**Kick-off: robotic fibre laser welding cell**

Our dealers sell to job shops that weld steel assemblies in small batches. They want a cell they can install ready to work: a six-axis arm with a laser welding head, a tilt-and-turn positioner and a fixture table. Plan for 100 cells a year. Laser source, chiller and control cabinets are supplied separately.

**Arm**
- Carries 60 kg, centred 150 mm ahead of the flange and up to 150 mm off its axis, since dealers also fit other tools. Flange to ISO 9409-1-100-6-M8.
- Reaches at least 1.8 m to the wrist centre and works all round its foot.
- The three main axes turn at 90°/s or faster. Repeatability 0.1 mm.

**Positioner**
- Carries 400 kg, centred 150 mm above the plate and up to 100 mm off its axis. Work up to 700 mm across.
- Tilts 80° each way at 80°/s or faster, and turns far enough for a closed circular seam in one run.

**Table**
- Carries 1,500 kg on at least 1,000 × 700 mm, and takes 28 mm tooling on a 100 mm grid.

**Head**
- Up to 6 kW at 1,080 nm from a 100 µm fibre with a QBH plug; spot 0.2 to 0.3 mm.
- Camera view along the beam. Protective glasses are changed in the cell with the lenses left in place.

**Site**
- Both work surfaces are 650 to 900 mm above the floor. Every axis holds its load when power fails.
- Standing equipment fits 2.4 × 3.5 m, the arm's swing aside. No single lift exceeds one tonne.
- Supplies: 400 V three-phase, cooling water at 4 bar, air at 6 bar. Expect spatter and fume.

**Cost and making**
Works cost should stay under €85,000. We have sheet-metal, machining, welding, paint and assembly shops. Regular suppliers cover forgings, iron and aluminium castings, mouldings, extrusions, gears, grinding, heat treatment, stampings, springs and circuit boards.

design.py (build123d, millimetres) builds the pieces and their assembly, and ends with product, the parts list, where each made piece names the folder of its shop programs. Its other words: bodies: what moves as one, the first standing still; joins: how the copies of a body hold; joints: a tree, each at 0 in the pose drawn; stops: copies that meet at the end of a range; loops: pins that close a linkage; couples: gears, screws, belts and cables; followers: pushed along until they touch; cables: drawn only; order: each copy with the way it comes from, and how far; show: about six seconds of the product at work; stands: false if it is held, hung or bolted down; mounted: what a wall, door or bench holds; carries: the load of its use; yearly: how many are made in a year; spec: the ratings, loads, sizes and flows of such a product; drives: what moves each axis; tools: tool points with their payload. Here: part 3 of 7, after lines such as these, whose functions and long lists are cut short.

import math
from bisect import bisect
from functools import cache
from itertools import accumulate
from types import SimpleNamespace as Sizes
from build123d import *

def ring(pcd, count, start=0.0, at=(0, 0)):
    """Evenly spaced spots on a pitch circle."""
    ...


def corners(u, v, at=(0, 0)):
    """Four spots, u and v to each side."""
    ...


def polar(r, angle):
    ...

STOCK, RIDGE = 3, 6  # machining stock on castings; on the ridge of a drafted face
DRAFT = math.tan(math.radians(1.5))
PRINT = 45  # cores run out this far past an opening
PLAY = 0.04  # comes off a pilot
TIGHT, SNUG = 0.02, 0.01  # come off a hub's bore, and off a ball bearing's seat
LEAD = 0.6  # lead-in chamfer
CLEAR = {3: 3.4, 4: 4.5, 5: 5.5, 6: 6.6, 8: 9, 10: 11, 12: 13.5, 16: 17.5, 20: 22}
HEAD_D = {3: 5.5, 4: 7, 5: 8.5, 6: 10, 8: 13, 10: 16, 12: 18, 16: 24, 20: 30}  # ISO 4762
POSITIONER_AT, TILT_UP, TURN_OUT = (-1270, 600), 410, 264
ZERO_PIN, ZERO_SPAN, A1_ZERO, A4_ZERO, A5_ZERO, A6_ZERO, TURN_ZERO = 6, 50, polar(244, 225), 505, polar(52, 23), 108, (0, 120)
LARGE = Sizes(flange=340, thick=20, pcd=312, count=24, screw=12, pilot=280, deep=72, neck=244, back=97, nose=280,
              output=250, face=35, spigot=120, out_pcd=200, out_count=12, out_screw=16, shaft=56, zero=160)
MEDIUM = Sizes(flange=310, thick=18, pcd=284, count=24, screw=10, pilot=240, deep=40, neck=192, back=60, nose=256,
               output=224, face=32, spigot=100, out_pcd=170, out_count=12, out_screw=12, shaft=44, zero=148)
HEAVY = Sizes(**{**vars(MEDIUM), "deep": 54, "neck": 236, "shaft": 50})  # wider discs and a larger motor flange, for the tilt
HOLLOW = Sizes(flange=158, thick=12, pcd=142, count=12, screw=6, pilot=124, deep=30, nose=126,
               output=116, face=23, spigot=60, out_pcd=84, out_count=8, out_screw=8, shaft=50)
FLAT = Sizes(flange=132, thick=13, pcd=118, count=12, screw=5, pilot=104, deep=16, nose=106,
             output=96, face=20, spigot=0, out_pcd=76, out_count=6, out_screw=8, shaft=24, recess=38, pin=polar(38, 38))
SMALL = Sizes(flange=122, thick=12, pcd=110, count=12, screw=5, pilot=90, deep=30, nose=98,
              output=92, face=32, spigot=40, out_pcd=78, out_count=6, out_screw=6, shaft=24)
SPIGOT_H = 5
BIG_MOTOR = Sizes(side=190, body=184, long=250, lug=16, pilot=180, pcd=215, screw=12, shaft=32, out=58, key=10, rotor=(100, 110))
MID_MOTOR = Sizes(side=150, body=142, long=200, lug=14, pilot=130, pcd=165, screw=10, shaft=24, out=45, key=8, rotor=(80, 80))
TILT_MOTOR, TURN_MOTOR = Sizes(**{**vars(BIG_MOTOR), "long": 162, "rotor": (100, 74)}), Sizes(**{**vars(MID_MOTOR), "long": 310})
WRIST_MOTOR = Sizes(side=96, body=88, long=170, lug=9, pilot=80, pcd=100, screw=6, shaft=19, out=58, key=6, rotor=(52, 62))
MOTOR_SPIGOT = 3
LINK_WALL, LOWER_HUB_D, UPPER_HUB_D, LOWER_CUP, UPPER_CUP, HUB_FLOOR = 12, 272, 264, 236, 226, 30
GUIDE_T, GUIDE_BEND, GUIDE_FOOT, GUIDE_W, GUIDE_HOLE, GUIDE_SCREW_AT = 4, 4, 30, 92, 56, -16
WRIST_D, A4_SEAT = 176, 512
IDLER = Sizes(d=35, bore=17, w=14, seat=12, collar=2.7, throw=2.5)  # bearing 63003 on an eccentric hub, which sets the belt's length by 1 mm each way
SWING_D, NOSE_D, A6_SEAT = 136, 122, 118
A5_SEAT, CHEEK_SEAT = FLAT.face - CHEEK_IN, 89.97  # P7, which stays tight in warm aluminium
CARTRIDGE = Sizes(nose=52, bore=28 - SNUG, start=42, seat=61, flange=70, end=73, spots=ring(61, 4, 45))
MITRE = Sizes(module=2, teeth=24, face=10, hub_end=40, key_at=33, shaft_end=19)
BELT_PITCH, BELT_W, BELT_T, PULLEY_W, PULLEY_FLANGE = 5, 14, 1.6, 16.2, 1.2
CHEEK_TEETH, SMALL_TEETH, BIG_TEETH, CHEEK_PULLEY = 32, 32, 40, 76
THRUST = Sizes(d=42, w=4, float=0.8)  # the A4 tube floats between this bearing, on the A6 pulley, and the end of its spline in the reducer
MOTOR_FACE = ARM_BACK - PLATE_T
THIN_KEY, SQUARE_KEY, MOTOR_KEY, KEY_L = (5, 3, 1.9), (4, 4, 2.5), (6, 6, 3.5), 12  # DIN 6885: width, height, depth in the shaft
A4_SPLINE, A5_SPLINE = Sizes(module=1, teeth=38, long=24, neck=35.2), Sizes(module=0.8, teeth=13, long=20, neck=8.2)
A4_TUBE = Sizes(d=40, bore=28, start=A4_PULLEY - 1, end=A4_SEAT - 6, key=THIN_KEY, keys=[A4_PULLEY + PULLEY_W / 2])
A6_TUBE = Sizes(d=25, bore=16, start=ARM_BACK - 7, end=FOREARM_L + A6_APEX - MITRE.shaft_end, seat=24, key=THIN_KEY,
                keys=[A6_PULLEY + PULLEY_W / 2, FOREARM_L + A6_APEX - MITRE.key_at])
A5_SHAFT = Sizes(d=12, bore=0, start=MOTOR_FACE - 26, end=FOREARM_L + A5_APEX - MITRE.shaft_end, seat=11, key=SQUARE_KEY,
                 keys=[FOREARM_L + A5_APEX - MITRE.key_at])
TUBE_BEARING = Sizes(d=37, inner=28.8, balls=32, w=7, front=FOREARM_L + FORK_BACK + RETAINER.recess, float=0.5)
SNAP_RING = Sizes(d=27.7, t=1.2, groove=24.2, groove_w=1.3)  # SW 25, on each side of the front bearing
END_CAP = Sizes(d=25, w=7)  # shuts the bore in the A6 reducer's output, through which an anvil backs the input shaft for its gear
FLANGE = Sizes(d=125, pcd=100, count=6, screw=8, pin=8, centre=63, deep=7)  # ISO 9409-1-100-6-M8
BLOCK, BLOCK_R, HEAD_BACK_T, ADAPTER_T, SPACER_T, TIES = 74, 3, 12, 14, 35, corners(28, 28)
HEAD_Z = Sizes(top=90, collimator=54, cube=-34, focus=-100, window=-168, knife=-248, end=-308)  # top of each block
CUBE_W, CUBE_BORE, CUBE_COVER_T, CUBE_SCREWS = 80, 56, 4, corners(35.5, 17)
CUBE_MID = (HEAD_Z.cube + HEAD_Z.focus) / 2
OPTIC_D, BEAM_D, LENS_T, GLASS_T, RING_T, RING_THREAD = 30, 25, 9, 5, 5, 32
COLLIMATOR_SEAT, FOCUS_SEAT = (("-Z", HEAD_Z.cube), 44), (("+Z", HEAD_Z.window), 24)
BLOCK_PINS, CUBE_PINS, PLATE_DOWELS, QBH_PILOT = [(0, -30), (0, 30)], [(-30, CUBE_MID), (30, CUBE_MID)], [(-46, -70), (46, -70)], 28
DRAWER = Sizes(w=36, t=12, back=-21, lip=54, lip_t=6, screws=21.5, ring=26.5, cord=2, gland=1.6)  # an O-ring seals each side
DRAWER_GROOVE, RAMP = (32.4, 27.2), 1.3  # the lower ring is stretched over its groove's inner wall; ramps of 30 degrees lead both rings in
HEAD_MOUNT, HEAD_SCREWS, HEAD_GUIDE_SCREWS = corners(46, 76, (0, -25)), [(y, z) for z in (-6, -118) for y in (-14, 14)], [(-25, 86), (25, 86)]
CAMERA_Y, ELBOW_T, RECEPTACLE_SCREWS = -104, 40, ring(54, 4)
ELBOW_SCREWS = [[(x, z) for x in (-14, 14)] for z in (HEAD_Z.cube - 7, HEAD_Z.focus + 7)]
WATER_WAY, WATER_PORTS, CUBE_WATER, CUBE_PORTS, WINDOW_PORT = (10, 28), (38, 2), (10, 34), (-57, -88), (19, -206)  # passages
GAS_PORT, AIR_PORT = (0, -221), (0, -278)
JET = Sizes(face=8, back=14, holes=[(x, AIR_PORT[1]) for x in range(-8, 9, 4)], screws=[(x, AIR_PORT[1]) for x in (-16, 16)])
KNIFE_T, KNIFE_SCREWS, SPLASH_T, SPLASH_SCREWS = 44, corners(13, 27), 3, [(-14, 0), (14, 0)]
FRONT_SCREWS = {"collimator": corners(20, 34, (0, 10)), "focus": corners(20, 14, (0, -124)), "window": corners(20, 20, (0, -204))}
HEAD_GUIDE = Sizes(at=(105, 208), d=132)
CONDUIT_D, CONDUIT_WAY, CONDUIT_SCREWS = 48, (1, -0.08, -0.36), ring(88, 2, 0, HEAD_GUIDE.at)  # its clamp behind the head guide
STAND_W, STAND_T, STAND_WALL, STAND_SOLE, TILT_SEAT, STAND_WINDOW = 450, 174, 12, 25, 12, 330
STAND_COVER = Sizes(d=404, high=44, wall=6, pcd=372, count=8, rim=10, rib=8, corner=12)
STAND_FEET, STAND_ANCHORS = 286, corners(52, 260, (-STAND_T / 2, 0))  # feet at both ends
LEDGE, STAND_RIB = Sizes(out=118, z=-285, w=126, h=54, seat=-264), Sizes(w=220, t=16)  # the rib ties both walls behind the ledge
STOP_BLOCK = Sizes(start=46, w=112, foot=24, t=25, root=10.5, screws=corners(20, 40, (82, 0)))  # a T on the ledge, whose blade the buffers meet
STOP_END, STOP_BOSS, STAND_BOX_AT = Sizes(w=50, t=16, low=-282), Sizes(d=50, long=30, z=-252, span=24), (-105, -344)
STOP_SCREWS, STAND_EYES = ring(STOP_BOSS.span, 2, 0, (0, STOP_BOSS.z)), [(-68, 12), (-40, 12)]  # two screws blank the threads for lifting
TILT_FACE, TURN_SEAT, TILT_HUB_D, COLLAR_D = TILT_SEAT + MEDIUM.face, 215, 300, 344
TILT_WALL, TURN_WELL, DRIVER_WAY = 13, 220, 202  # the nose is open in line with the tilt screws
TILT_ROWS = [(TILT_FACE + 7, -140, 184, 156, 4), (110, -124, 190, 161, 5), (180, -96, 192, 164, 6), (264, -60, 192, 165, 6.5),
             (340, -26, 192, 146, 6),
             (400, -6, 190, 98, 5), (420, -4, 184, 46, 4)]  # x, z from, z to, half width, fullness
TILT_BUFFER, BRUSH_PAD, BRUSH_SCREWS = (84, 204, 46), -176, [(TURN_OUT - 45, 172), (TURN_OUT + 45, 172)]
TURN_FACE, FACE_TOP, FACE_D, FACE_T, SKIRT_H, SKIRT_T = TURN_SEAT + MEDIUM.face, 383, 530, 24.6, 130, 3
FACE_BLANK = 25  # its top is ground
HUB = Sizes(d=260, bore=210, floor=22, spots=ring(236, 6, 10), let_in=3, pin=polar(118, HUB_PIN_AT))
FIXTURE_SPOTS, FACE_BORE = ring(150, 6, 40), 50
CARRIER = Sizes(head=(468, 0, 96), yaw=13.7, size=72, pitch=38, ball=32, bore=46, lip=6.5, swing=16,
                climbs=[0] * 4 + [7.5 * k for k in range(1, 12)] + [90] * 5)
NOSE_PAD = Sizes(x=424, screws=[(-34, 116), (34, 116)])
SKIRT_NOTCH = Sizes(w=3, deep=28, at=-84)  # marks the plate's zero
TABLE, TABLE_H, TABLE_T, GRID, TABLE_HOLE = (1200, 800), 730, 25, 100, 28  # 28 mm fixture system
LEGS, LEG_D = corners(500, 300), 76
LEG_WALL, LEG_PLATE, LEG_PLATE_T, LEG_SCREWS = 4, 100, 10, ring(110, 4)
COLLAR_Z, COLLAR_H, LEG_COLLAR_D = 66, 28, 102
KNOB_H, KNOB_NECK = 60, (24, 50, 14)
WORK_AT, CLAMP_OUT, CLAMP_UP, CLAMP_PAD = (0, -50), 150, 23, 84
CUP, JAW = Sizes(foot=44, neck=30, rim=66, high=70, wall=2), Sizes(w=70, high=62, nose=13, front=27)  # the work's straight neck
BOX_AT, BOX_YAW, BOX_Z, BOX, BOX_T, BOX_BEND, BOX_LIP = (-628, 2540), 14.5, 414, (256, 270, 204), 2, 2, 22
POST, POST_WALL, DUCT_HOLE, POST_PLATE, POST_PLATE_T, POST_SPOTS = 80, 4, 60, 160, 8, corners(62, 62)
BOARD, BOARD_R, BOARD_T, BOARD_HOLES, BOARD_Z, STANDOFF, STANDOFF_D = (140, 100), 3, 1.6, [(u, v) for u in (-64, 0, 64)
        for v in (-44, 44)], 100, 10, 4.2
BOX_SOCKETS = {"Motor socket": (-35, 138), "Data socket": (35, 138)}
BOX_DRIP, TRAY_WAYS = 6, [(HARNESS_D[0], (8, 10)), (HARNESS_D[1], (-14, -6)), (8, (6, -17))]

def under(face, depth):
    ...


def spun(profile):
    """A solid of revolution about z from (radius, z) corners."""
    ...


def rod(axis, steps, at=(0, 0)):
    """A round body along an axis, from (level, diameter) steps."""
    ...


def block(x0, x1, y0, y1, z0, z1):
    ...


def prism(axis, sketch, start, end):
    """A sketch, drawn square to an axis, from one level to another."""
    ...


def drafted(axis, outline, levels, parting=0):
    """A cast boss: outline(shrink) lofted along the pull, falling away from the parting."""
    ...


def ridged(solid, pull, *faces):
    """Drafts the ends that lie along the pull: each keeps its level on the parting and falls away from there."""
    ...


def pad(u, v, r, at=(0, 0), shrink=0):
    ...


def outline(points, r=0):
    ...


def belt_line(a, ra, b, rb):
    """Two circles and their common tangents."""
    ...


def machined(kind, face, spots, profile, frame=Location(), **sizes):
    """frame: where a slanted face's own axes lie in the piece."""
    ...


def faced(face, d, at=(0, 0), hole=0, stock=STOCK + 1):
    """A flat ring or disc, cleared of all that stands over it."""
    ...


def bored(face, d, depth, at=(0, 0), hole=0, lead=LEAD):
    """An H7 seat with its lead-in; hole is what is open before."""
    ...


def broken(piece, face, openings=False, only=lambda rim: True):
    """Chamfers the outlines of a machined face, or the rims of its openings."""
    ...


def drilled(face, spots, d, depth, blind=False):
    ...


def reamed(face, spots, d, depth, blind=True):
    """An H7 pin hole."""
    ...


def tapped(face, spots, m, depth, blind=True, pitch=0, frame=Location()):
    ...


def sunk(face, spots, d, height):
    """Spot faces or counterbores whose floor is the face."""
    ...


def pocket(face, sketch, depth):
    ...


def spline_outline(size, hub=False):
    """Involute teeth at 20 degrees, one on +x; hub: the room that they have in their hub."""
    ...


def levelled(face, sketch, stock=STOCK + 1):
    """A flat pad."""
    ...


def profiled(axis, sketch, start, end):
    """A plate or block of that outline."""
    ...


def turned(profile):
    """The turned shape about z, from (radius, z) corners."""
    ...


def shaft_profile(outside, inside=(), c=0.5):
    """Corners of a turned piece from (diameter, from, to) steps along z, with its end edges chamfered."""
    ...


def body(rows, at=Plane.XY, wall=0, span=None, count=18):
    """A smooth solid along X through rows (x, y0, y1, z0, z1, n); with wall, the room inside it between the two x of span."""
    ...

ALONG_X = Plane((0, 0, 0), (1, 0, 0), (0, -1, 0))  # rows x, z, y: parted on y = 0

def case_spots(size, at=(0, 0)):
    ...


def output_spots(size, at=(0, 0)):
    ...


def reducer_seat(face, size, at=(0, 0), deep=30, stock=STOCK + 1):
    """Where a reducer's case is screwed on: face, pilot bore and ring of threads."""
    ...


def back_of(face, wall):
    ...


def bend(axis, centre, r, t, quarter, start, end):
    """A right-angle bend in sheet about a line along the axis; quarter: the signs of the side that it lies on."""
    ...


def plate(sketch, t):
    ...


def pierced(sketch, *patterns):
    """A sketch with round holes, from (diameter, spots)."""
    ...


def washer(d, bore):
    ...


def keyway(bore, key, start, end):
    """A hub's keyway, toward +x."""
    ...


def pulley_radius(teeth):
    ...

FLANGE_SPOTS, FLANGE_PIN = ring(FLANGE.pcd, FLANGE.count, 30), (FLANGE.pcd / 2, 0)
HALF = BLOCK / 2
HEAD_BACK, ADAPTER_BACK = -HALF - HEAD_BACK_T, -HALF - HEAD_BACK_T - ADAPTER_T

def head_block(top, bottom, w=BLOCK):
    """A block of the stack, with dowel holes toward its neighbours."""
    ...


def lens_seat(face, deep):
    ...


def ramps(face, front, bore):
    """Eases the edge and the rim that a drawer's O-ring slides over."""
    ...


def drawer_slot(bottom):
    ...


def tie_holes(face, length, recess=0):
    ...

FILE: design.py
@cache
def make_focus_block():
    top, bottom = HEAD_Z.focus, HEAD_Z.window
    with BuildPart() as p:
        head_block(top, bottom)
        tie_holes(("+Z", top), top - bottom)
        tapped(("-X", -HALF), HEAD_SCREWS[2:], 6, 14)
        tapped(("+X", HALF), FRONT_SCREWS["focus"], 4, 7)
    return p.part


@cache
def make_window_block():
    top, bottom = HEAD_Z.window, HEAD_Z.knife
    with BuildPart() as p:
        head_block(top, bottom)
        lens_seat(*FOCUS_SEAT)
        tie_holes(("-Z", bottom), top - bottom, 9)
        drawer_slot(bottom)
        tapped(("-Z", bottom), KNIFE_SCREWS, 4, 8)
        tapped(("+Y", HALF), [GAS_PORT], 10, 13)
        tapped(("+X", HALF), FRONT_SCREWS["window"], 4, 7)
        for face in (("+Y", HALF), ("-Y", -HALF)):  # water passes under the lens
            drilled(face, [WINDOW_PORT], 5, HALF)
            tapped(face, [WINDOW_PORT], 8, 6)
    return p.part


@cache
def make_drawer():
    d, w = DRAWER, DRAWER.w / 2 - 0.2
    with BuildSketch() as plan:
        Polygon((d.back + 0.5, -w), (HALF, -w), (HALF, -d.lip / 2), (HALF + d.lip_t, -d.lip / 2), (HALF + d.lip_t, d.lip / 2), (HALF, d.lip / 2),
                (HALF, w), (d.back + 0.5, w), align=None)
        fillet(plan.vertices().group_by(Axis.X)[0], 6)
        with Locations((HALF - 1.6, -w - 0.9), (HALF - 1.6, w + 0.9)):
            Circle(2.1, mode=Mode.SUBTRACT)  # corner reliefs
    with BuildPart() as p:
        profiled("Z", plan.sketch, 0.1, d.t - 0.1)
        bored(("+Z", d.t - 0.1), OPTIC_D + 0.1, GLASS_T + d.gland - 0.1, lead=0)
        bored(("+Z", d.t - GLASS_T - d.gland), BEAM_D, d.t - GLASS_T - d.gland - 0.1, lead=0)
        pocket(("-Z", 0.1), washer(*DRAWER_GROOVE), d.gland - 0.1)
        drilled(("+X", HALF + d.lip_t), [(side * d.screws, d.t / 2) for side in (-1, 1)], CLEAR[3], d.lip_t)
    return p.part


@cache
def make_camera_elbow():
    inner, top, low, end = -CUBE_W / 2, HEAD_Z.cube - 1, CUBE_MID - 16, CAMERA_Y - 20
    with BuildSketch() as side:
        Polygon((inner, top), (end, top), (end, CUBE_MID + 20), (CAMERA_Y + 16, low), (inner - 8, low), (inner - 8, HEAD_Z.focus + 1),
                (inner, HEAD_Z.focus + 1), align=None)
        fillet(side.vertices().sort_by_distance((inner - 8, low, 0))[0], 5.5)
    with BuildPart() as p:
        profiled("X", side.sketch, -ELBOW_T / 2, ELBOW_T / 2)
        drilled(("+Y", inner), [(0, CUBE_MID)], 16, inner - CAMERA_Y + 9)
        for face in (("+Y", inner), ("-Y", end)):
            drilled(face, ELBOW_SCREWS[0], CLEAR[4], (inner - end) / 2)
        drilled(("+Y", inner), ELBOW_SCREWS[1], CLEAR[4], 8)
        drilled(("+Z", top), [(0, CAMERA_Y)], 18, top - CUBE_MID + 10)
        tapped(("+Z", top), [(0, CAMERA_Y)], 20, 7, pitch=1)
    return p.part


@cache
def make_air_knife():
    top, bottom = HEAD_Z.knife, HEAD_Z.end
    with BuildSketch() as flanks:
        for side in (-1, 1):
            add(pad(KNIFE_T + 44, 24, 11, (0, side * 34)))
    with BuildPart() as p:
        profiled("Z", pad(KNIFE_T, 66, 3), bottom, top)
        pocket(("-Z", bottom), flanks.sketch, top - 10 - bottom)
        pocket(("+X", KNIFE_T / 2), pad(28, top - bottom - 20, 7, (0, (top + bottom) / 2)), KNIFE_T)
        drilled(("+Z", top), [(0, 0)], 20, 11)
        ramps(("+Z", top), KNIFE_T / 2, 20)
        drilled(("+Z", top), KNIFE_SCREWS, CLEAR[4], 10)
        drilled(("-Z", bottom), [(0, 0)], 14, 11)
        tapped(("-Z", bottom), SPLASH_SCREWS, 4, 10, blind=False)
        tapped(("+Y", 22), [AIR_PORT], 8, 8, blind=False)
        drilled(("-Y", -22), [AIR_PORT], 25, 8)  # the jet's way out, across the beam
        drilled(("+Y", 22), JET.screws, CLEAR[3], 8)
    return p.part


@cache
def make_jet_plate():
    """Spreads the air from a plenum through a row of jets."""
    with BuildPart() as p:
        profiled("Y", pad(40, 16, 2, AIR_PORT), JET.face, JET.back)
        pocket(("+Y", JET.back), pad(24, 8, 3.5, AIR_PORT), 3)
        tapped(("+Y", JET.back), JET.screws, 3, JET.back - JET.face, blind=False)
        drilled(("-Y", JET.face), JET.holes, 1.5, 3)
    return p.part


@cache
def make_splash_plate():
    return plate(pierced(outline([(-30, 36), (-30, -42), (-10, -72), (10, -72), (30, -42), (30, 36)], 5), (14, [(0, 0)]), (CLEAR[4], SPLASH_SCREWS)),
                 SPLASH_T)


@cache
def make_head_plate():
    back, front = ("-X", HEAD_BACK), ("+X", -HALF)
    with BuildPart() as p:
        profiled("X", pad(110, 200, 6, (0, -33)), HEAD_BACK, -HALF)
        drilled(front, HEAD_MOUNT + HEAD_SCREWS, CLEAR[6], HEAD_BACK_T)
        sunk(under(front, 7), HEAD_MOUNT, 11, 7)
        sunk(under(back, 7), HEAD_SCREWS, 11, 7)
        reamed(front, CUBE_PINS + PLATE_DOWELS, 6, HEAD_BACK_T, blind=False)
    return p.part


@cache
def make_adapter():
    front, back = ("+X", HEAD_BACK), ("-X", ADAPTER_BACK - SPIGOT_H)
    with BuildSketch() as rim:
        add(pad(160, 248, 12, (0, -6)))
        Circle((FLANGE.centre - PLAY) / 2, mode=Mode.SUBTRACT)
    with BuildPart() as p:
        profiled("X", pad(124, 212, 12, (0, -6)), back[1], HEAD_BACK)
        pocket(back, rim.sketch, SPIGOT_H)
        drilled(front, FLANGE_SPOTS, CLEAR[8], ADAPTER_T)
        sunk(under(front, 8.5), FLANGE_SPOTS, 15, 8.5)
        reamed(front, [FLANGE_PIN], FLANGE.pin, ADAPTER_T, blind=False)
        tapped(front, HEAD_MOUNT + HEAD_GUIDE_SCREWS, 6, ADAPTER_T, blind=False)
        reamed(front, PLATE_DOWELS, 6, 8)
    return p.part


@cache
def make_head_spacer():
    with BuildPart() as p:
        turned(shaft_profile([(FLANGE.centre - PLAY, -SPIGOT_H, 0), (FLANGE.d, 0, SPACER_T)],
                             [(50, -SPIGOT_H, SPACER_T - FLANGE.deep), (FLANGE.centre, SPACER_T - FLANGE.deep, SPACER_T)], 0.8))
        drilled(("+Z", SPACER_T), FLANGE_SPOTS, CLEAR[FLANGE.screw], SPACER_T)
        reamed(("+Z", SPACER_T), [FLANGE_PIN], FLANGE.pin, SPACER_T, blind=False)
    return p.part


@cache
def make_head_guide():
    (y, z), r = HEAD_GUIDE.at, HEAD_GUIDE.d / 2
    with BuildSketch() as s:
        add(outline([(-46, 72), (46, 72), (y + 25, z - 45), (y - 45, z + 10), (-46, 128)], 8))
        with Locations(HEAD_GUIDE.at):
            Circle(r)
    with BuildPart() as p:
        profiled("Z", pierced(s.sketch, (GUIDE_HOLE, [HEAD_GUIDE.at]), (CLEAR[6], HEAD_GUIDE_SCREWS)), 0, GUIDE_T)
        tapped(("+Z", GUIDE_T), CONDUIT_SCREWS, 5, GUIDE_T, blind=False)
    return p.part


# ================================================================ Positioner
STAND_COVER_SCREWS = ring(STAND_COVER.pcd, STAND_COVER.count, 180 / STAND_COVER.count)


def carrier_links():
    """Each link's ball, from the foot up, with z along the link."""
    places, at = [], Vector(CARRIER.head)
    for climb in CARRIER.climbs[::-1]:
        turn = Rot(0, 0, CARRIER.yaw) * Rot(0, 90 - climb, 0)
        at -= (turn * Pos(0, 0, CARRIER.pitch)).position
        places.insert(0, Pos(at) * turn)
    return places


CARRIER_LINKS = carrier_links()
CARRIER_WAY = tuple(round(v) for v in (CARRIER_LINKS[0] * Pos(0, 0, -50)).position)[1:]
CARRIER_PAD, CARRIER_SCREWS = (CARRIER_WAY[0] + 6, CARRIER_WAY[1]), [(CARRIER_WAY[0] + v, CARRIER_WAY[1]) for v in (-50, 62)]
STAND_BOX_SCREWS = [(STAND_BOX_AT[0] + side * 72, STAND_BOX_AT[1]) for side in (-1, 1)]


def arch(inset, sole):
    r = STAND_W / 2 - inset
    with BuildSketch() as s:
        with BuildLine():
            ThreePointArc((r, 0), (0, r), (-r, 0))
            Polyline((-r, 0), (-r, sole), (r, sole), (r, 0))
        make_face()
    return s.sketch


@cache
def stand_outside():
    mid, edge = -STAND_T / 2, STAND_T / 2 * DRAFT
    levels = [(-STAND_T, edge + 10), (-STAND_T + 3, edge + 3), (-STAND_T + 10, edge), (mid, 0), (-10, edge), (-3, edge + 3), (0, edge + 10)]
    with BuildPart() as p:
        add(Solid.make_loft([arch(s, -TILT_UP - STOCK - edge + min(s, edge + s / 12)).faces()[0].outer_wire().moved(Pos(x, 0, 0) * Plane.YZ.location)
                             for x, s in levels], ruled=True))
        add(rod("X", [(-5, MEDIUM.flange + 16), (TILT_SEAT + STOCK, MEDIUM.flange + 12)]))
        add(rod("X", [(-STAND_T - 2 - STOCK, STAND_COVER.d), (-STAND_T + 5, STAND_COVER.d + 3)]))
        add(drafted("X", lambda s: pad(LEDGE.w, LEDGE.h, 12, (0, LEDGE.z), s), (-5, LEDGE.out + STOCK)))
        add(drafted("X", lambda s: pad(144, 62, 12, CARRIER_PAD, s), (-5, 2 + STOCK), -5))
        add(drafted("X", lambda s: pad(176, 104, 12, STAND_BOX_AT, s), (-STAND_T - 2 - STOCK, -STAND_T + 5), -STAND_T + 5))
        add(drafted("X", lambda s: pad(2 * STAND_FEET, STAND_SOLE + 9, 5, (0, STAND_SOLE / 2 - TILT_UP), s), (12 - STAND_T, mid, -12), mid))
    return p.part


@cache
def stand_room():
    with BuildPart() as p:
        add(prism("X", arch(STAND_WALL + 2, -TILT_UP + STAND_SOLE), -STAND_T + STAND_WALL, -STAND_WALL))
        add(prism("X", pad(STAND_RIB.w, STAND_RIB.t, 7, (0, LEDGE.z)), -STAND_T, 0), mode=Mode.SUBTRACT)
        add(rod("X", [(-STAND_T - PRINT, STAND_WINDOW), (-STAND_T + 30, STAND_WINDOW)]))
        add(rod("X", [(-30, MEDIUM.pilot - 2 * STOCK), (TILT_SEAT + PRINT, MEDIUM.pilot - 2 * STOCK)]))
    return p.part


@cache
def make_stand():
    outer, sole = ("-X", -STAND_T - 2), ("-Z", -TILT_UP)
    with BuildPart() as p:
        add(stand_outside())
        add(stand_room(), mode=Mode.SUBTRACT)
        reducer_seat(("+X", TILT_SEAT), Sizes(**{**vars(MEDIUM), "flange": MEDIUM.flange + 12}), deep=28)
        levelled(("+X", LEDGE.out), pad(LEDGE.w + 22, LEDGE.h + 22, 11, (0, LEDGE.z)))
        pocket(("+X", LEDGE.out), pad(LEDGE.w + 24, 24, 11, (0, LEDGE.seat + 12)), LEDGE.out - STOP_BLOCK.start + 2)
        tapped(("+Z", LEDGE.seat), STOP_BLOCK.screws, 12, 27)
        sunk(("+Z", STAND_W / 2 - 3), STAND_EYES, 22, 4)
        tapped(("+Z", STAND_W / 2 - 3), STAND_EYES, 10, STAND_WALL + 1, blind=False)
        levelled(("+X", 2), pad(160, 70, 11, CARRIER_PAD))
        tapped(("+X", 2), CARRIER_SCREWS, 8, 14, blind=False)
        drilled(("+X", 2), [CARRIER_WAY], 38, 14)
        faced(outer, STAND_COVER.d + 10, hole=STAND_WINDOW)
        tapped(outer, STAND_COVER_SCREWS, 8, 14, blind=False)
        levelled(outer, pad(192, 120, 11, STAND_BOX_AT))
        tapped(outer, STAND_BOX_SCREWS, 6, 14, blind=False)
        drilled(outer, [STAND_BOX_AT], 50, 14)
        levelled(sole, pad(STAND_T + 30, 2 * STAND_FEET + 24, 11, (-STAND_T / 2, 0)), 6)
        drilled(sole, STAND_ANCHORS, CLEAR[16], STAND_SOLE)
        for face in (("+X", TILT_SEAT), ("+X", LEDGE.out), outer):
            broken(p, face)
        for face in (("+X", -10), ("-X", 10 - STAND_T)):  # seats for the anchors' washers
            for side in (-1, 1):
                pocket(face, pad(72, 24, 11, (side * (STAND_W / 2 + 39), STAND_SOLE + 12 - TILT_UP)), 42)
    return p.part

@cache
def stand_cover_outside():
    c, r = STAND_COVER, STAND_COVER.d / 2
    half = math.radians(180 / c.count)
    edge = lambda x, s: x * math.tan(half) - (c.rib / 2 - s) / math.cos(half)
    between_ribs = lambda s: outline([(x, side * edge(x, s)) for side in (-1, 1) for x in (c.pcd / 2 - 14 - s, r + 20)[::-side]], 8)
    with BuildPart() as p:
        add(spun([(0, -2), (r, -2), (r - 1, c.rim), (r - 12, c.high - 8), (r - 15, c.high - 3), (r - 22, c.high), (0, c.high)]))
        add([drafted("Z", between_ribs, (c.rim, c.high + 1), c.rim).rotate(Axis.Z, (k + 0.5) * 360 / c.count) for k in range(c.count)],
            mode=Mode.SUBTRACT)
    return p.part


@cache
def stand_cover_room():
    """Follows the eight flats, so that the wall stays even behind the ribs"""
    c = STAND_COVER
    inner, roof = c.pcd / 2 - 15 - c.wall, c.high - c.wall
    octagon = lambda grow: outline(ring(2 * (inner + grow) / math.cos(math.pi / c.count), c.count), c.corner + grow)
    levels = [(-22, 0), (-2, 1), (roof - 4, -0.5), (roof, -4.5)]
    return Solid.make_loft([octagon(grow).faces()[0].outer_wire().moved(Pos(0, 0, z)) for z, grow in levels], ruled=True)


@cache
def make_stand_cover():
    c = STAND_COVER
    with BuildPart() as p:
        add(stand_cover_outside())
        add(stand_cover_room(), mode=Mode.SUBTRACT)
        faced(("-Z", 0), c.d + 8, hole=c.pcd - 42, stock=3)
        drilled(("-Z", 0), STAND_COVER_SCREWS, CLEAR[8], c.rim)
        sunk(("+Z", c.rim - 2), STAND_COVER_SCREWS, 16, 2.5)
    return p.part


TILT_BUFFERS = [(TILT_BUFFER[0], side * TILT_BUFFER[1]) for side in (-1, 1)]


def tilt_rows():
    return [(x, z0, z1, -half, half, n) for x, z0, z1, half, n in TILT_ROWS]


@cache
def tilt_outside():
    x, y, z = TILT_BUFFER
    with BuildPart() as p:
        add(ridged(body(tilt_rows(), ALONG_X, count=14), "Y", ("-X", TILT_ROWS[0][0] + 0.2), ("+X", TILT_ROWS[-1][0] - 0.2)))
        add(ridged(rod("X", [(TILT_FACE - 9, TILT_HUB_D), (TILT_FACE + 16, TILT_HUB_D), (TILT_FACE + 50, TILT_HUB_D - 70)]), "Y",
                   ("-X", TILT_FACE - RIDGE)))
        add(ridged(rod("Z", [(112, COLLAR_D - 60), (138, COLLAR_D), (TURN_SEAT + 9, COLLAR_D)], (TURN_OUT, 0)), "Y", ("+Z", TURN_SEAT + RIDGE)))
        for side in (-1, 1):
            add(drafted("Y", lambda s: pad(54, 44, 8, (x, z + 17), s), (side * 100, side * (y + 26))[::side], side * 100))
        add(drafted("Y", lambda s: pad(130, 40, 8, (TURN_OUT, BRUSH_SCREWS[0][1]), s), (BRUSH_PAD - STOCK, -140), -140))
        add(drafted("Y", lambda s: pad(60, 44, 8, (NOSE_PAD.x + STOCK - 29, NOSE_PAD.screws[0][1] - 4), s), (-50, 0, 50)))
        add(drafted("Y", lambda s: pad(18, 44, 5, (TILT_FACE + 11, 10 - HEAVY.zero), s), (-14, 0, 14)))  # ear for the gauge pin
    return p.part


@cache
def tilt_room():
    with BuildPart() as p:
        add(body(tilt_rows(), ALONG_X, TILT_WALL, (TILT_FACE + HUB_FLOOR + STOCK, 398), 12))
        add(rod("Z", [(-150, TURN_WELL), (120, TURN_WELL), (150, MEDIUM.pilot + 8), (TURN_SEAT - 26, MEDIUM.pilot + 8),
                      (TURN_SEAT - 26, MEDIUM.pilot - 2 * STOCK), (TURN_SEAT + PRINT, MEDIUM.pilot - 2 * STOCK)], (TURN_OUT, 0)))
        add(rod("X", [(TILT_FACE - PRINT, 80), (TILT_FACE + HUB_FLOOR + 9, 80)]))
        add(rod("X", [(TILT_FACE + 52, DRIVER_WAY), (TURN_OUT + 9, DRIVER_WAY)]))
        add(prism("X", belt_line((0, 0), DRIVER_WAY / 2 + 2, (0, -40), DRIVER_WAY / 2 + 3), TURN_OUT, TILT_ROWS[-1][0] + PRINT))
    return p.part


@cache
def make_tilt_housing():
    hub, top = ("-X", TILT_FACE), ("+Z", TURN_SEAT)
    with BuildPart() as p:
        add(tilt_outside())
        add(tilt_room(), mode=Mode.SUBTRACT)
        faced(hub, TILT_HUB_D + 8, hole=80, stock=8)
        bored(hub, MEDIUM.spigot, SPIGOT_H + 2, hole=80, lead=1)
        drilled(hub, output_spots(MEDIUM), CLEAR[MEDIUM.out_screw], HUB_FLOOR + STOCK)
        sunk(back_of(hub, HUB_FLOOR), output_spots(MEDIUM), 26, STOCK + 2)
        reamed(hub, [(0, -HEAVY.zero)], ZERO_PIN, 24, blind=False)
        levelled(("+X", NOSE_PAD.x), pad(124, 58, 11, (0, NOSE_PAD.screws[0][1] - 10)), 10)
        tapped(("+X", NOSE_PAD.x), NOSE_PAD.screws, 8, 14)
        faced(top, COLLAR_D + 8, (TURN_OUT, 0), MEDIUM.pilot - 2 * STOCK, 8)
        bored(top, MEDIUM.pilot, 28, (TURN_OUT, 0), MEDIUM.pilot - 2 * STOCK, 1)
        tapped(top, case_spots(MEDIUM, (TURN_OUT, 0)), MEDIUM.screw, 2 * MEDIUM.screw)
        levelled(("-Y", BRUSH_PAD), pad(146, 56, 11, (TURN_OUT, BRUSH_SCREWS[0][1])))
        tapped(("-Y", BRUSH_PAD), BRUSH_SCREWS, 6, 12)
        for at in TILT_BUFFERS:
            levelled(("-Z", TILT_BUFFER[2]), pad(72, 56, 11, (at[0], at[1] * 1.03)), RIDGE)
        tapped(("-Z", TILT_BUFFER[2]), TILT_BUFFERS, 8, 14)
    return p.part


STOP_FOOT, STOP_TOP = LEDGE.seat + STOP_BLOCK.foot, 16 - TILT_BUFFER[1]


@cache
def make_tilt_stop():
    """The drive's peak torque and the rated load together press with 38 kN, which gives 180 MPa at the blade's root."""
    b, foot = STOP_BLOCK, ("+Z", STOP_FOOT)
    half = [(b.w / 2, LEDGE.seat), (b.w / 2, STOP_FOOT), (b.t / 2, STOP_FOOT), (b.t / 2, STOP_TOP)]
    with BuildSketch() as tee:
        Polygon(*half, *((-y, z) for y, z in half[::-1]), align=None)
        fillet(tee.vertices().sort_by_distance((0, STOP_FOOT, 0))[:2], b.root)
    with BuildPart() as p:
        profiled("X", tee.sketch, b.start, LEDGE.out)
        drilled(foot, b.screws, CLEAR[12], b.foot)
        sunk(under(foot, 13), b.screws, 20, 13)
        tapped(("+X", LEDGE.out), STOP_SCREWS, 10, 22)
    return p.part


@cache
def make_stop_end():
    s = STOP_END
    with BuildPart() as p:
        profiled("X", pad(s.w, STOP_TOP - s.low, 5, (0, (STOP_TOP + s.low) / 2)), LEDGE.out, LEDGE.out + s.t)
        drilled(("+X", LEDGE.out + s.t), STOP_SCREWS, CLEAR[10], s.t)
    return p.part


@cache
def make_stop_boss():
    """Lengthens the end plate's screws, so that they stay tight under the stop's blows."""
    with BuildPart() as p:
        turned(shaft_profile([(STOP_BOSS.d, 0, STOP_BOSS.long)], c=2))
        drilled(("+Z", STOP_BOSS.long), ring(STOP_BOSS.span, 2), CLEAR[10], STOP_BOSS.long)
    return p.part


HUB_H = FACE_TOP - FACE_T + HUB.let_in - TURN_FACE


@cache
def make_plate_hub():
    top = ("+Z", HUB_H)
    with BuildPart() as p:
        turned(shaft_profile([(HUB.d - 2.5 * PLAY, 0, HUB_H)], [(MEDIUM.spigot, 0, HUB.floor), (HUB.bore, HUB.floor, HUB_H)], 1))
        drilled(("-Z", 0), output_spots(MEDIUM), CLEAR[MEDIUM.out_screw], HUB.floor)
        tapped(top, HUB.spots, 12, 24)
        reamed(top, [HUB.pin], 10, 14)
        drilled(top, [TURN_ZERO], CLEAR[ZERO_PIN], HUB_H - 28, blind=True)
        reamed(("-Z", 0), [TURN_ZERO], ZERO_PIN, 28, blind=False)
    return p.part


@cache
def make_face_plate():
    top, bottom = ("+Z", FACE_T), ("-Z", 0)
    with BuildSketch() as disc:
        Circle(FACE_D / 2)
    with BuildPart() as p:
        profiled("Z", disc.sketch, 0, FACE_BLANK)
        faced(top, FACE_D + 8, hole=FACE_BORE, stock=FACE_BLANK - FACE_T)
        broken(p, top)
        bored(bottom, HUB.d, HUB.let_in)  # centres it on the hub
        bored(under(bottom, HUB.let_in), FACE_BORE, FACE_BLANK - HUB.let_in)
        sunk(under(top, 13), HUB.spots, 20, 13)
        broken(p, top, openings=True)
        reamed(under(bottom, HUB.let_in), [HUB.pin], 10, 12)
        reamed(top, [TURN_ZERO], 10, FACE_T, blind=False)  # clocks a fixture, and lets the gauge pin through
        drilled(top, HUB.spots, CLEAR[12], FACE_T)
        tapped(top, FIXTURE_SPOTS, 12, FACE_T, blind=False)
        for way in ("+X", "-X", "+Y", "-Y"):
            tapped((way, float(way[0] + "1") * FACE_D / 2), [(0, FACE_T / 2)], 5, 12)
    return p.part


SKIRT_R, SKIRT_SEAM, SKIRT_GAP = FACE_D / 2 + 0.4, 135, 1


@cache
def make_plate_skirt():
    low = FACE_T - 1 - SKIRT_H
    with BuildPart() as p:
        add(spun([(SKIRT_R, low), (SKIRT_R + SKIRT_T, low), (SKIRT_R + SKIRT_T, FACE_T - 1), (SKIRT_R, FACE_T - 1)]))
        for face in (("-Z", low), ("+Z", FACE_T - 1)):
            broken(p, face)
            broken(p, face, openings=True)
        add(block(0, FACE_D, -SKIRT_GAP / 2, SKIRT_GAP / 2, low, FACE_T).rotate(Axis.Z, SKIRT_SEAM), mode=Mode.SUBTRACT)
        n = SKIRT_NOTCH
        add(block(0, FACE_D, -n.w / 2, n.w / 2, FACE_T - 1 - n.deep, FACE_T).rotate(Axis.Z, n.at), mode=Mode.SUBTRACT)
        for way in ("+X", "-X", "+Y", "-Y"):
            drilled((way, float(way[0] + "1") * (SKIRT_R + SKIRT_T)), [(0, FACE_T / 2)], CLEAR[5], SKIRT_T + 0.2)
    return p.part


# ================================================================ Fixture table
TABLE_HOLES = [(x, y) for y in range((GRID - TABLE[1]) // 2, TABLE[1] // 2, GRID) for x in range((GRID - TABLE[0]) // 2, TABLE[0] // 2, GRID)]
LEG_TOP = TABLE_H - TABLE_T - LEG_PLATE_T
PIN_D = TABLE_HOLE - 0.06


@cache
def make_table_top():
    with BuildPart() as p:
        profiled("Z", pad(*TABLE, 10), -TABLE_T, 0)
        machined("grid", ("-Z", -TABLE_T), TABLE_HOLES, [(0, -TABLE_T), (TABLE_HOLE / 2, -TABLE_T), (TABLE_HOLE / 2, 0), (0, 0)], d=TABLE_HOLE,
                 depth=TABLE_T)
        for face in (("-Z", -TABLE_T), ("+Z", 0)):
            broken(p, face)
            broken(p, face, openings=True)
        tapped(("-Z", -TABLE_T), [(x + u, y + v) for x, y in LEGS for u, v in LEG_SCREWS], 10, 14)
    return p.part


@cache
def make_leg_tube():
    with BuildPart() as p:
        with BuildSketch():
            Circle(LEG_D / 2)
            Circle(LEG_D / 2 - LEG_WALL, mode=Mode.SUBTRACT)
        extrude(amount=LEG_TOP - COLLAR_Z - COLLAR_H)
    return p.part


@cache
def make_leg_plate():
    return plate(pierced(outline(ring(LEG_PLATE * 1.5, 4), 14), (CLEAR[10], LEG_SCREWS), (20, [(0, 0)])), LEG_PLATE_T)


@cache
def make_leg_collar():
    r, spigot = LEG_COLLAR_D / 2, LEG_D / 2 - LEG_WALL - 0.3
    with BuildPart() as p:
        turned([(r - 6, 0), (r, 6), (r, COLLAR_H - 5), (r - 5, COLLAR_H), (spigot, COLLAR_H), (spigot, COLLAR_H + 7), (spigot - 1, COLLAR_H + 8),
                (0, COLLAR_H + 8), (0, 0)])
        tapped(("-Z", 0), [(0, 0)], 24, COLLAR_H + 8, blind=False)
    return p.part


def table_pin(length, head):
    """A pin for the table's holes; head: (radius, z) corners above the table."""
    turned([(PIN_D / 2 - 1, -length), (PIN_D / 2, 1 - length), (PIN_D / 2, 0), *head, (0, head[-1][1]), (0, -length)])


@cache
def make_table_stop():
    with BuildPart() as p:
        table_pin(95, [(26, 0), (27, 1), (27, 25), (25, 27)])
    return p.part


@cache
def make_knob_stop():
    low, high, r = KNOB_NECK
    with BuildPart() as p:
        table_pin(95, [(26, 0), (27, 1), (27, 23), (26, low), (r, low), (r, high), (26, high), (26, KNOB_H - 3), (23, KNOB_H)])
    return p.part


@cache
def make_low_stop():
    with BuildPart() as p:
        table_pin(TABLE_T + 8, [(22, 0), (23, 1), (23, 10), (20, 13)])
    return p.part


@cache
def make_clamp_post():
    with BuildPart() as p:
        table_pin(200, [(20, 0), (24, 4), (24, 42), (19, 47)])
        sunk(("+X", 21), [(0, CLAMP_UP)], 24, 3)
        tapped(("+X", 21), [(0, CLAMP_UP)], 16, 45, blind=False)
    return p.part


SPINDLE = Sizes(tip=CLAMP_PAD + 12, thread=CLAMP_PAD + 30, end=228, grip=292)


@cache
def make_clamp_spindle():
    s = SPINDLE
    with BuildPart() as p:
        turned([(4.5, s.tip), (5, s.tip + 0.5), (5, s.thread), (6.5, s.thread), (8, s.thread + 1.5), (8, s.end - 1.5), (6.5, s.end), (6, s.end),
                (6, s.grip - 1), (5, s.grip), (0, s.grip), (0, s.tip)])
    return p.part


@cache
def make_vee_jaw():
    """Its vee grips the work's neck, level with the spindle; above that it is set back."""
    root = round(CUP.foot / math.sqrt(2), 2)
    half = root - JAW.nose
    with BuildSketch() as plan:
        Polygon((JAW.nose, -JAW.w / 2), (CLAMP_PAD, -JAW.w / 2), (CLAMP_PAD, JAW.w / 2), (JAW.nose, JAW.w / 2), (JAW.nose, half), (root, 0),
                (JAW.nose, -half), align=None)
        fillet(plan.vertices().sort_by_distance((root, 0, 0))[0], 10.5)
    with BuildSketch() as relief:
        add(pad(JAW.front, JAW.w + 24, 11, (JAW.front / 2, 0)))
        Circle(CUP.rim / 2 + 1)
    with BuildPart() as p:
        profiled("Z", plan.sketch, 0, JAW.high)
        pocket(("+Z", JAW.high), relief.sketch, JAW.high - CUP.neck)
    return p.part


@cache
def make_workpiece():
    outside = [(CUP.foot / 2, 0), (CUP.foot / 2, CUP.neck), (CUP.rim / 2, CUP.high)]
    with BuildPart() as p:
        turned([*outside, *((r - CUP.wall, z) for r, z in outside[::-1])])
    return p.part


# ================================================================ Junction box
BOX_X, BOX_Y, BOX_SIDE, BOX_LIP_Z = BOX[0] / 2, BOX[1] / 2, BOX[2] - BOX_T - BOX_BEND, 14
BOX_SCREWS = [(side * (BOX_X - 14), z) for side in (-1, 1) for z in (40, BOX[2] - 40)]
SOCKET_HOLE, SOCKET_SCREWS, CLINCH_HOLE = (36, 70), corners(16, 43), 5.4
SOCKET_SPOTS = [(y + u, z + v) for y, z in BOX_SOCKETS.values() for u, v in SOCKET_SCREWS]
TRAY_EARTH, HOOD_EARTH = (98, -98), (60, 60)


@cache
def make_box_tray():
    """Floor and two sides, with lips for the hood."""
    t, r, top, y = BOX_T, BOX_BEND, BOX_SIDE, BOX_Y - BOX_T
    b = t + r
    with BuildPart() as p:
        add(prism("Z", pierced(pad(2 * (BOX_X - b), 2 * (y - b), 0.5), (DUCT_HOLE, [(0, 0)]), (CLEAR[8], POST_SPOTS), (CLEAR[6], [TRAY_EARTH])), 0,
                  t))
        for sx in (-1, 1):
            add(bend("Y", (sx * (BOX_X - b), b), r, t, (sx, -1), b - y, y - b))
            add(block(*sorted((sx * BOX_X, sx * (BOX_X - t))), b - y, y - b, b, top))
            for sy in (-1, 1):
                add(bend("Z", (sx * (BOX_X - b), sy * (y - b)), r, t, (sx, sy), BOX_LIP_Z, top))
                add(block(*sorted((sx * (BOX_X - b), sx * (BOX_X - BOX_LIP))), *sorted((sy * y, sy * (y - t))), BOX_LIP_Z, top))
        reamed(("-X", -BOX_X), [(u, BOARD_Z + v) for u, v in BOARD_HOLES], STANDOFF_D, t, blind=False)
        add([prism("X", pad(*SOCKET_HOLE, 4, at), BOX_X - t - 1, BOX_X + 1) for at in BOX_SOCKETS.values()], mode=Mode.SUBTRACT)
        drilled(("+X", BOX_X), SOCKET_SPOTS, CLINCH_HOLE, t)
        for way in "+-":
            drilled((way + "Y", float(way + "1") * y), BOX_SCREWS, CLINCH_HOLE, t)
    return p.part


@cache
def make_box_hood():
    t, r = BOX_T, BOX_BEND
    b = t + r
    with BuildPart() as p:
        add(block(-BOX_X, BOX_X, b - BOX_Y, BOX_Y - b, BOX[2] - t, BOX[2]))
        for sy in (-1, 1):
            add(bend("X", (sy * (BOX_Y - b), BOX[2] - b), r, t, (sy, 1), -BOX_X, BOX_X))
            add(block(-BOX_X, BOX_X, *sorted((sy * BOX_Y, sy * (BOX_Y - t))), -BOX_DRIP, BOX[2] - b))
        add([rod("Y", [(-BOX_Y - 1, CLEAR[4]), (BOX_Y + 1, CLEAR[4])], at) for at in BOX_SCREWS], mode=Mode.SUBTRACT)
        add(rod("Y", [(0, CLEAR[6]), (BOX_Y + 1, CLEAR[6])], HOOD_EARTH), mode=Mode.SUBTRACT)
    return p.part


DUCT_EXITS = (50, 130)


@cache
def make_cable_duct():
    with BuildPart() as p:
        with BuildSketch():
            RectangleRounded(POST, POST, 2 * POST_WALL)
            RectangleRounded(POST - 2 * POST_WALL, POST - 2 * POST_WALL, POST_WALL, mode=Mode.SUBTRACT)
        extrude(amount=BOX_Z - 2 * POST_PLATE_T)
        drilled(("-Y", -POST / 2), [(0, z) for z in DUCT_EXITS], 45, POST_WALL)
    return p.part


@cache
def make_duct_plate():
    with BuildPart() as p:
        profiled("Z", pierced(pad(POST_PLATE, POST_PLATE, 10), (DUCT_HOLE, [(0, 0)]), (CLEAR[8], POST_SPOTS)), 0, POST_PLATE_T)
    return p.part


@cache
def make_resolver_board():
    return plate(pierced(pad(*BOARD, BOARD_R), (3.2, BOARD_HOLES)), BOARD_T)


# ================================================================ Bought units
GAP = 0.1  # between the parts of a unit that turn in each other


def bought(*adds, less=()):
    with BuildPart() as p:
        add(list(adds))
        if less:
            add(list(less), mode=Mode.SUBTRACT)
    return p.part


def holes(d, spots, start, end):
    return [rod("Z", [(start, d), (end, d)], at) for at in spots]


def tube(d, bore, start, end):
    return spun([(bore / 2, start), (d / 2, start), (d / 2, end), (bore / 2, end)])


def hexagon(flats, start, end):
    return prism("Z", outline(ring(flats / math.cos(math.pi / 6), 6)), start, end)


def output_steps(s, gap=0):
    low = -s.deep / 2
    return [(low - gap, s.pilot - 24 + 2 * gap), (3 - gap, s.pilot - 24 + 2 * gap), (3 - gap, s.output + 6 + 2 * gap),
            (8 + gap, s.output + 6 + 2 * gap), (8 + gap, s.output + 2 * gap), (s.face, s.output + 2 * gap)]


def input_steps(s, start, end, gap=0):
    low = -s.deep / 2 - 2
    return [(start, s.shaft + 2 * gap), (low - 4 - gap, s.shaft + 2 * gap), (low - 4 - gap, s.shaft + 10 + 2 * gap),
            (low + gap, s.shaft + 10 + 2 * gap), (low + gap, s.shaft + 2 * gap), (end, s.shaft + 2 * gap)]


MOTOR_OF = {"large": BIG_MOTOR, "heavy": TILT_MOTOR, "medium": MID_MOTOR}
REDUCERS = {"large": LARGE, "heavy": HEAVY, "medium": MEDIUM, "hollow": HOLLOW, "flat": FLAT, "small": SMALL}
MOTORS = {"big": BIG_MOTOR, "mid": MID_MOTOR, "tilt": TILT_MOTOR, "turn": TURN_MOTOR, "wrist": WRIST_MOTOR}
SMALL_NECK, SMALL_END = MITRE.hub_end + 4 - A6_SEAT, MITRE.shaft_end - A6_SEAT


def motor_spots(m):
    return ring(m.pcd, 4, 45)


@cache
def make_reducer_case(kind):
    s, m = REDUCERS[kind], MOTOR_OF.get(kind)
    back = [(-s.back, s.neck), (-s.deep, s.neck)] if m else [(SMALL_NECK, 40), (-s.deep, 40)] if s is SMALL else []
    pilot = s.pilot - PLAY * (3 if m else 1)
    shape = [*back, (-s.deep, s.pilot - 2), (1 - s.deep, pilot), (0, pilot), (0, s.flange), (s.thick - 1, s.flange), (s.thick, s.flange - 2),
             (s.thick, s.nose), (s.face - 4, s.nose)]
    less = [rod("Z", output_steps(s, GAP)), rod("Z", input_steps(s, -150, 0, GAP)), *holes(CLEAR[s.screw], case_spots(s), -1, s.thick + 1)]
    if m:
        less += [rod("Z", [(-s.back, m.pilot), (MOTOR_SPIGOT + 1 - s.back, m.pilot)]), *holes(m.screw, motor_spots(m), -s.back, 24 - s.back),
                 tube(s.pilot + 11, s.pilot + 3, 0, 2.3), *holes(ZERO_PIN, ring(2 * s.zero, 2, 90), s.thick - 10, s.thick)]
    if s is MEDIUM:
        less += holes(ZERO_PIN, [TURN_ZERO], s.face - 14, s.face)
    return bought(rod("Z", shape), less=less)


def output_thread(s):
    return 2 * s.out_screw + 2 * (s is not FLAT)


@cache
def make_reducer_output(kind):
    s = REDUCERS[kind]
    spigot = [(s.face, s.spigot - PLAY), (s.face + SPIGOT_H - 1, s.spigot - PLAY), (s.face + SPIGOT_H, s.spigot - 2)] if s.spigot else []
    way = rod("Z", [(-s.deep, s.shaft + 2 * GAP), (s.face + 9 if s in (HOLLOW, FLAT) else 12, s.shaft + 2 * GAP)])
    seats = [*holes(s.recess, [(0, 0)], s.face - 6, s.face), *holes(8, [s.pin], s.face - 10, s.face)] if s is FLAT else []
    if s is SMALL:
        end = s.face + SPIGOT_H
        seats = [rod("Z", [(12, END_CAP.d), (end - LEAD, END_CAP.d), (end, END_CAP.d + 2 * LEAD)])]
    return bought(rod("Z", output_steps(s) + spigot), less=[way, *seats, *holes(s.out_screw, output_spots(s), s.face - output_thread(s), s.face)])


def fitted_key(d, key, at, length=KEY_L):
    with BuildSketch() as s:
        with Locations((0, at)):
            SlotOverall(length, key[0], rotation=90)
    return prism("X", s.sketch, d / 2 - key[2], d / 2 - key[2] + key[1])


def motor_key(m):
    return MOTOR_KEY if m is WRIST_MOTOR else (m.key, m.key / 2 + 3, m.key / 2)


@cache
def make_reducer_input(kind):
    s, m, d = REDUCERS[kind], MOTOR_OF.get(kind), A5_SHAFT.d
    if m:
        span = -s.back, m.out + 2 - s.back
        return bought(rod("Z", input_steps(s, 8 - s.back, 10)), less=[*holes(m.shaft, [(0, 0)], *span), keyway(m.shaft, motor_key(m), *span)])
    if s is HOLLOW:
        mouth, end = -s.deep - 4, A4_TUBE.end + THRUST.float - A4_SEAT
        return bought(rod("Z", input_steps(s, mouth, s.face - 4)),
                      less=[prism("Z", spline_outline(A4_SPLINE, hub=True), mouth, end), *holes(A4_TUBE.bore + 2, [(0, 0)], -60, 60),
                            rod("Z", [(mouth, A4_TUBE.d + 3), (mouth + 4, A4_SPLINE.neck)])])
    if s is FLAT:
        shoulder = CARTRIDGE.start + 8 + A5_SEAT
        return bought(rod("Z", input_steps(s, -s.deep - 2, s.face)),
                      less=[rod("Z", [(-40, d - TIGHT), (shoulder, d - TIGHT), (shoulder, d + 4), (40, d + 4)]), keyway(d, SQUARE_KEY, -40, 40)])
    shoulder = MITRE.hub_end - A6_SEAT
    return bought(rod("Z", [(SMALL_END, d), (shoulder, d), *input_steps(s, shoulder, 10)]), fitted_key(d, SQUARE_KEY, MITRE.key_at - A6_SEAT))


@cache
def make_o_ring(bore, cord=3):
    with BuildPart() as p:
        Torus((bore + cord) / 2, cord / 2)
    return p.part


def rotor_steps(m, gap=0):
    d, long = m.rotor
    neck = max(m.shaft + 6, 25) + 2 * gap
    return [(-long - 44 - gap, neck), (-long - 30 - gap, neck), (-long - 30 - gap, d + 8 * gap), (-30 + gap, d + 8 * gap), (-30 + gap, neck),
            (MOTOR_SPIGOT - 1 + 30 * gap, neck)]


def socket_places(m):
    """The power and the resolver socket; z along the way that the plug leaves."""
    rise, levels = (56, (80, 22)) if m is BIG_MOTOR else (18, (52, 20))
    return [Pos(-12, m.body / 2 + rise, at - m.long) * Rot(0, -90, 0) for at in levels]


@cache
def make_motor_case(kind):
    m = MOTORS[kind]
    notch = m.pcd / 2 * math.sqrt(0.5) - HEAD_D[m.screw] / 2 - 2
    with BuildSketch() as flange:
        Rectangle(m.side, m.side)
        Circle(m.pcd / 2 + m.screw + 2, mode=Mode.INTERSECT)
    with BuildSketch() as frame:
        Rectangle(m.body, m.body)
        with Locations(*corners(notch + 30, notch + 30)):
            RectangleRounded(60, 60, HEAD_D[m.screw] / 2, mode=Mode.SUBTRACT)
    cap = outline(ring(m.body * 1.02, 8, 22.5))
    sockets = [block(-14, 14, m.body / 2 - 8, at.position.Y + 14, at.position.Z - 14, at.position.Z + 14) for at in socket_places(m)]
    sockets += [rod("Z", [(0, 20), (12, 20)]).moved(at) for at in socket_places(m)]
    if m is BIG_MOTOR:  # its sockets share a box, and the brake's release spindle stands out behind
        sockets += [prism("X", pad(82, 96, 6, (m.body / 2 + 37, 50 - m.long)), -12, 40),
                    rod("Z", [(-m.long - 90, 8), (-m.long - 8, 8), (-m.long - 8, 30), (-m.long, 30)])]
    return bought(prism("Z", flange.sketch, -m.lug, 0), prism("Z", frame.sketch, 22 - m.long, -m.lug), prism("Z", cap, -m.long, 22 - m.long),
                  rod("Z", [(0, m.pilot - PLAY), (MOTOR_SPIGOT, m.pilot - PLAY)]),
                  *sockets, less=[rod("Z", rotor_steps(m, GAP)), *holes(CLEAR[m.screw], motor_spots(m), -m.lug, 1)])


@cache
def make_motor_rotor(kind, plug_in=False):
    m = MOTORS[kind]
    if plug_in:
        mouth = MOTOR_SPIGOT - 1  # a greased spline, so that the motor draws off
        return bought(rod("Z", rotor_steps(m)), less=[prism("Z", spline_outline(A5_SPLINE, hub=True), A5_SHAFT.start - 1 - MOTOR_FACE, mouth),
                                                      rod("Z", [(mouth - 2.5, A5_SPLINE.neck), (mouth, A5_SHAFT.d + 1.4)])])
    return bought(rod("Z", [*rotor_steps(m), (MOTOR_SPIGOT - 1, m.shaft), (m.out, m.shaft)]),
                  fitted_key(m.shaft, motor_key(m), m.out / 2 + 7, m.out - 18))


PLUG_L = 58


@cache
def make_motor_plug():
    return bought(rod("Z", [(3, 26), (20, 26), (20, 22), (PLUG_L - 14, 22), (PLUG_L - 14, 24), (PLUG_L - 4, 24), (PLUG_L, 17)]),
                  less=holes(20, [(0, 0)], 0, 12))


@cache
def make_mitre_gear(bore, key):
    """Straight mitre gear with its apex at the origin and a tooth on +x."""
    m, z = MITRE.module, MITRE.teeth
    cone = m * z / math.sqrt(2)
    inner = 1 - MITRE.face / cone
    rz = lambda up, k=1: (k * (cone + up) * math.sqrt(0.5), k * (cone - up) * math.sqrt(0.5))
    blank = spun([(0, rz(-1.5 * m, inner)[1]), rz(-1.5 * m, inner), rz(m, inner), rz(m), rz(-2.8 * m), (bore / 2 + 7, rz(-2.8 * m)[1]),
                  (bore / 2 + 7, MITRE.hub_end), (0, MITRE.hub_end)])
    base, involute = cone * math.cos(math.radians(20)), lambda a: math.tan(a) - a
    half = lambda up: (math.pi * m / 4 + 0.06) / cone + involute(math.acos(min(base / (cone + up), 1))) - involute(math.radians(20))
    flank = [((cone + up) * math.sin(half(up)), (cone + up) * math.cos(half(up)) - cone)
             for up in (-1.25 * m, -0.8 * m, -0.3 * m, 0.3 * m, 0.8 * m, 1.2 * m)]
    corners_at = lambda k: [(rz(up, k)[0], k * side * w, rz(up, k)[1]) for side in (1, -1) for w, up in flank[::side]]
    gap = Solid.make_loft([Wire.make_polygon(corners_at(k)) for k in (inner - 0.03, 1.03)], ruled=True)
    return bought(blank, less=[*(gap.rotate(Axis.Z, (k + 0.5) * 360 / z) for k in range(z)), *holes(bore - TIGHT, [(0, 0)], 0, 50),
                               keyway(bore, key, MITRE.key_at - KEY_L / 2 - 1, 50)])


@cache
def make_key(key):
    return bought(fitted_key(2 * key[2], key, 0))


@cache
def make_belt(a, teeth_a, b, teeth_b):
    line = lambda grow: belt_line(a, pulley_radius(teeth_a) + grow, b, pulley_radius(teeth_b) + grow)
    return bought(prism("Z", line(BELT_T), 0, BELT_W), less=[prism("Z", line(0), -1, BELT_W + 1)])


@cache
def make_cheek_belt(apex, idler):
    """Over two like pulleys, with the idler on the back of one run."""
    def line(grow):
        big, small, mid = pulley_radius(CHEEK_TEETH) + grow, IDLER.d / 2 + BELT_T - grow, apex / 2
        dip = math.degrees(math.asin((big + small) / math.hypot(mid, idler)) - math.atan2(idler, -mid))
        arcs = [[Vector(*at) + Vector(*polar(r, t)) for t in turns] for at, r, turns in (
            ((0, 0), big, (-90, 0, 90 + dip)), ((mid, idler), small, (dip - 90, -90, -90 - dip)), ((apex, 0), big, (90 - dip, 180, 270)))]
        return Face(Wire([e for a, b in zip(arcs, arcs[1:] + arcs[:1]) for e in (Edge.make_three_point_arc(*a), Edge.make_line(a[-1], b[0]))]))
    return bought(prism("Z", line(BELT_T), 0, BELT_W), less=[prism("Z", line(0), -1, BELT_W + 1)])


@cache
def make_ring(d, bore, width):
    return bought(tube(d, bore, 0, width))


@cache
def make_tube_bearing(race):
    b = TUBE_BEARING
    balls = lambda gap: tube(b.balls + gap, A6_TUBE.d, b.w / 4 - gap / 2, 3 * b.w / 4 + gap / 2)
    if race == "inner":
        return bought(tube(b.inner, A6_TUBE.d, 0, b.w), balls(0))
    return bought(tube(b.d, b.inner + GAP, 0, b.w), less=[balls(GAP)])


@cache
def make_snap_ring():
    """Without lugs, so that it passes the A4 reducer's bore and the seal's seat."""
    s = SNAP_RING
    return bought(tube(s.d, s.groove, 0, s.t), less=[block(0, s.d, -2, 2, 0, s.t)])


@cache
def make_lip_seal(d, shaft, width):
    """Open toward +z."""
    r, s = d / 2, shaft / 2
    return bought(spun([(s + 0.3, 0), (r - 0.2, 0), (r + 0.15, 0.4), (r + 0.15, width), (r - 1, width), (r - 1, 1.2), (s + 1.3, 1.2),
                        (s + 0.9, width - 0.5), (s + 0.2, width - 0.5), (s - 0.2, width - 1.3)]))


@cache
def make_sealing_cap(d, width):
    """Open toward -z."""
    r = d / 2
    return bought(spun([(0, width), (0, width - 1.5), (r - 1.5, width - 1.5), (r - 1.5, 0), (r - 0.4, 0), (r + 0.15, 1), (r + 0.15, width)]))


@cache
def make_cap_screw(m, length):
    return bought(rod("Z", [(-length, m - 1), (0.5 - length, m), (0, m), (0, HEAD_D[m]), (0.9 * m, HEAD_D[m]), (m, HEAD_D[m] - 0.2 * m)]),
                  less=[hexagon(0.8 * m, 0.45 * m, m)])


@cache
def make_button_screw(m, length):
    return bought(rod("Z", [(-length, m - 1), (0.5 - length, m), (0, m), (0, 1.8 * m), (0.1 * m, 1.8 * m), (0.35 * m, 1.4 * m),
                            (0.55 * m, 0.8 * m)]), less=[hexagon(0.6 * m, 0.2 * m, m)])


@cache
def make_hex_bolt(m, length):
    return bought(rod("Z", [(-length, m - 1), (0.5 - length, m), (0, m)]), hexagon(1.5 * m, 0, 0.625 * m))


@cache
def make_nut(m, flats, high):
    return bought(hexagon(flats, 0, high), less=holes(m, [(0, 0)], 0, high))
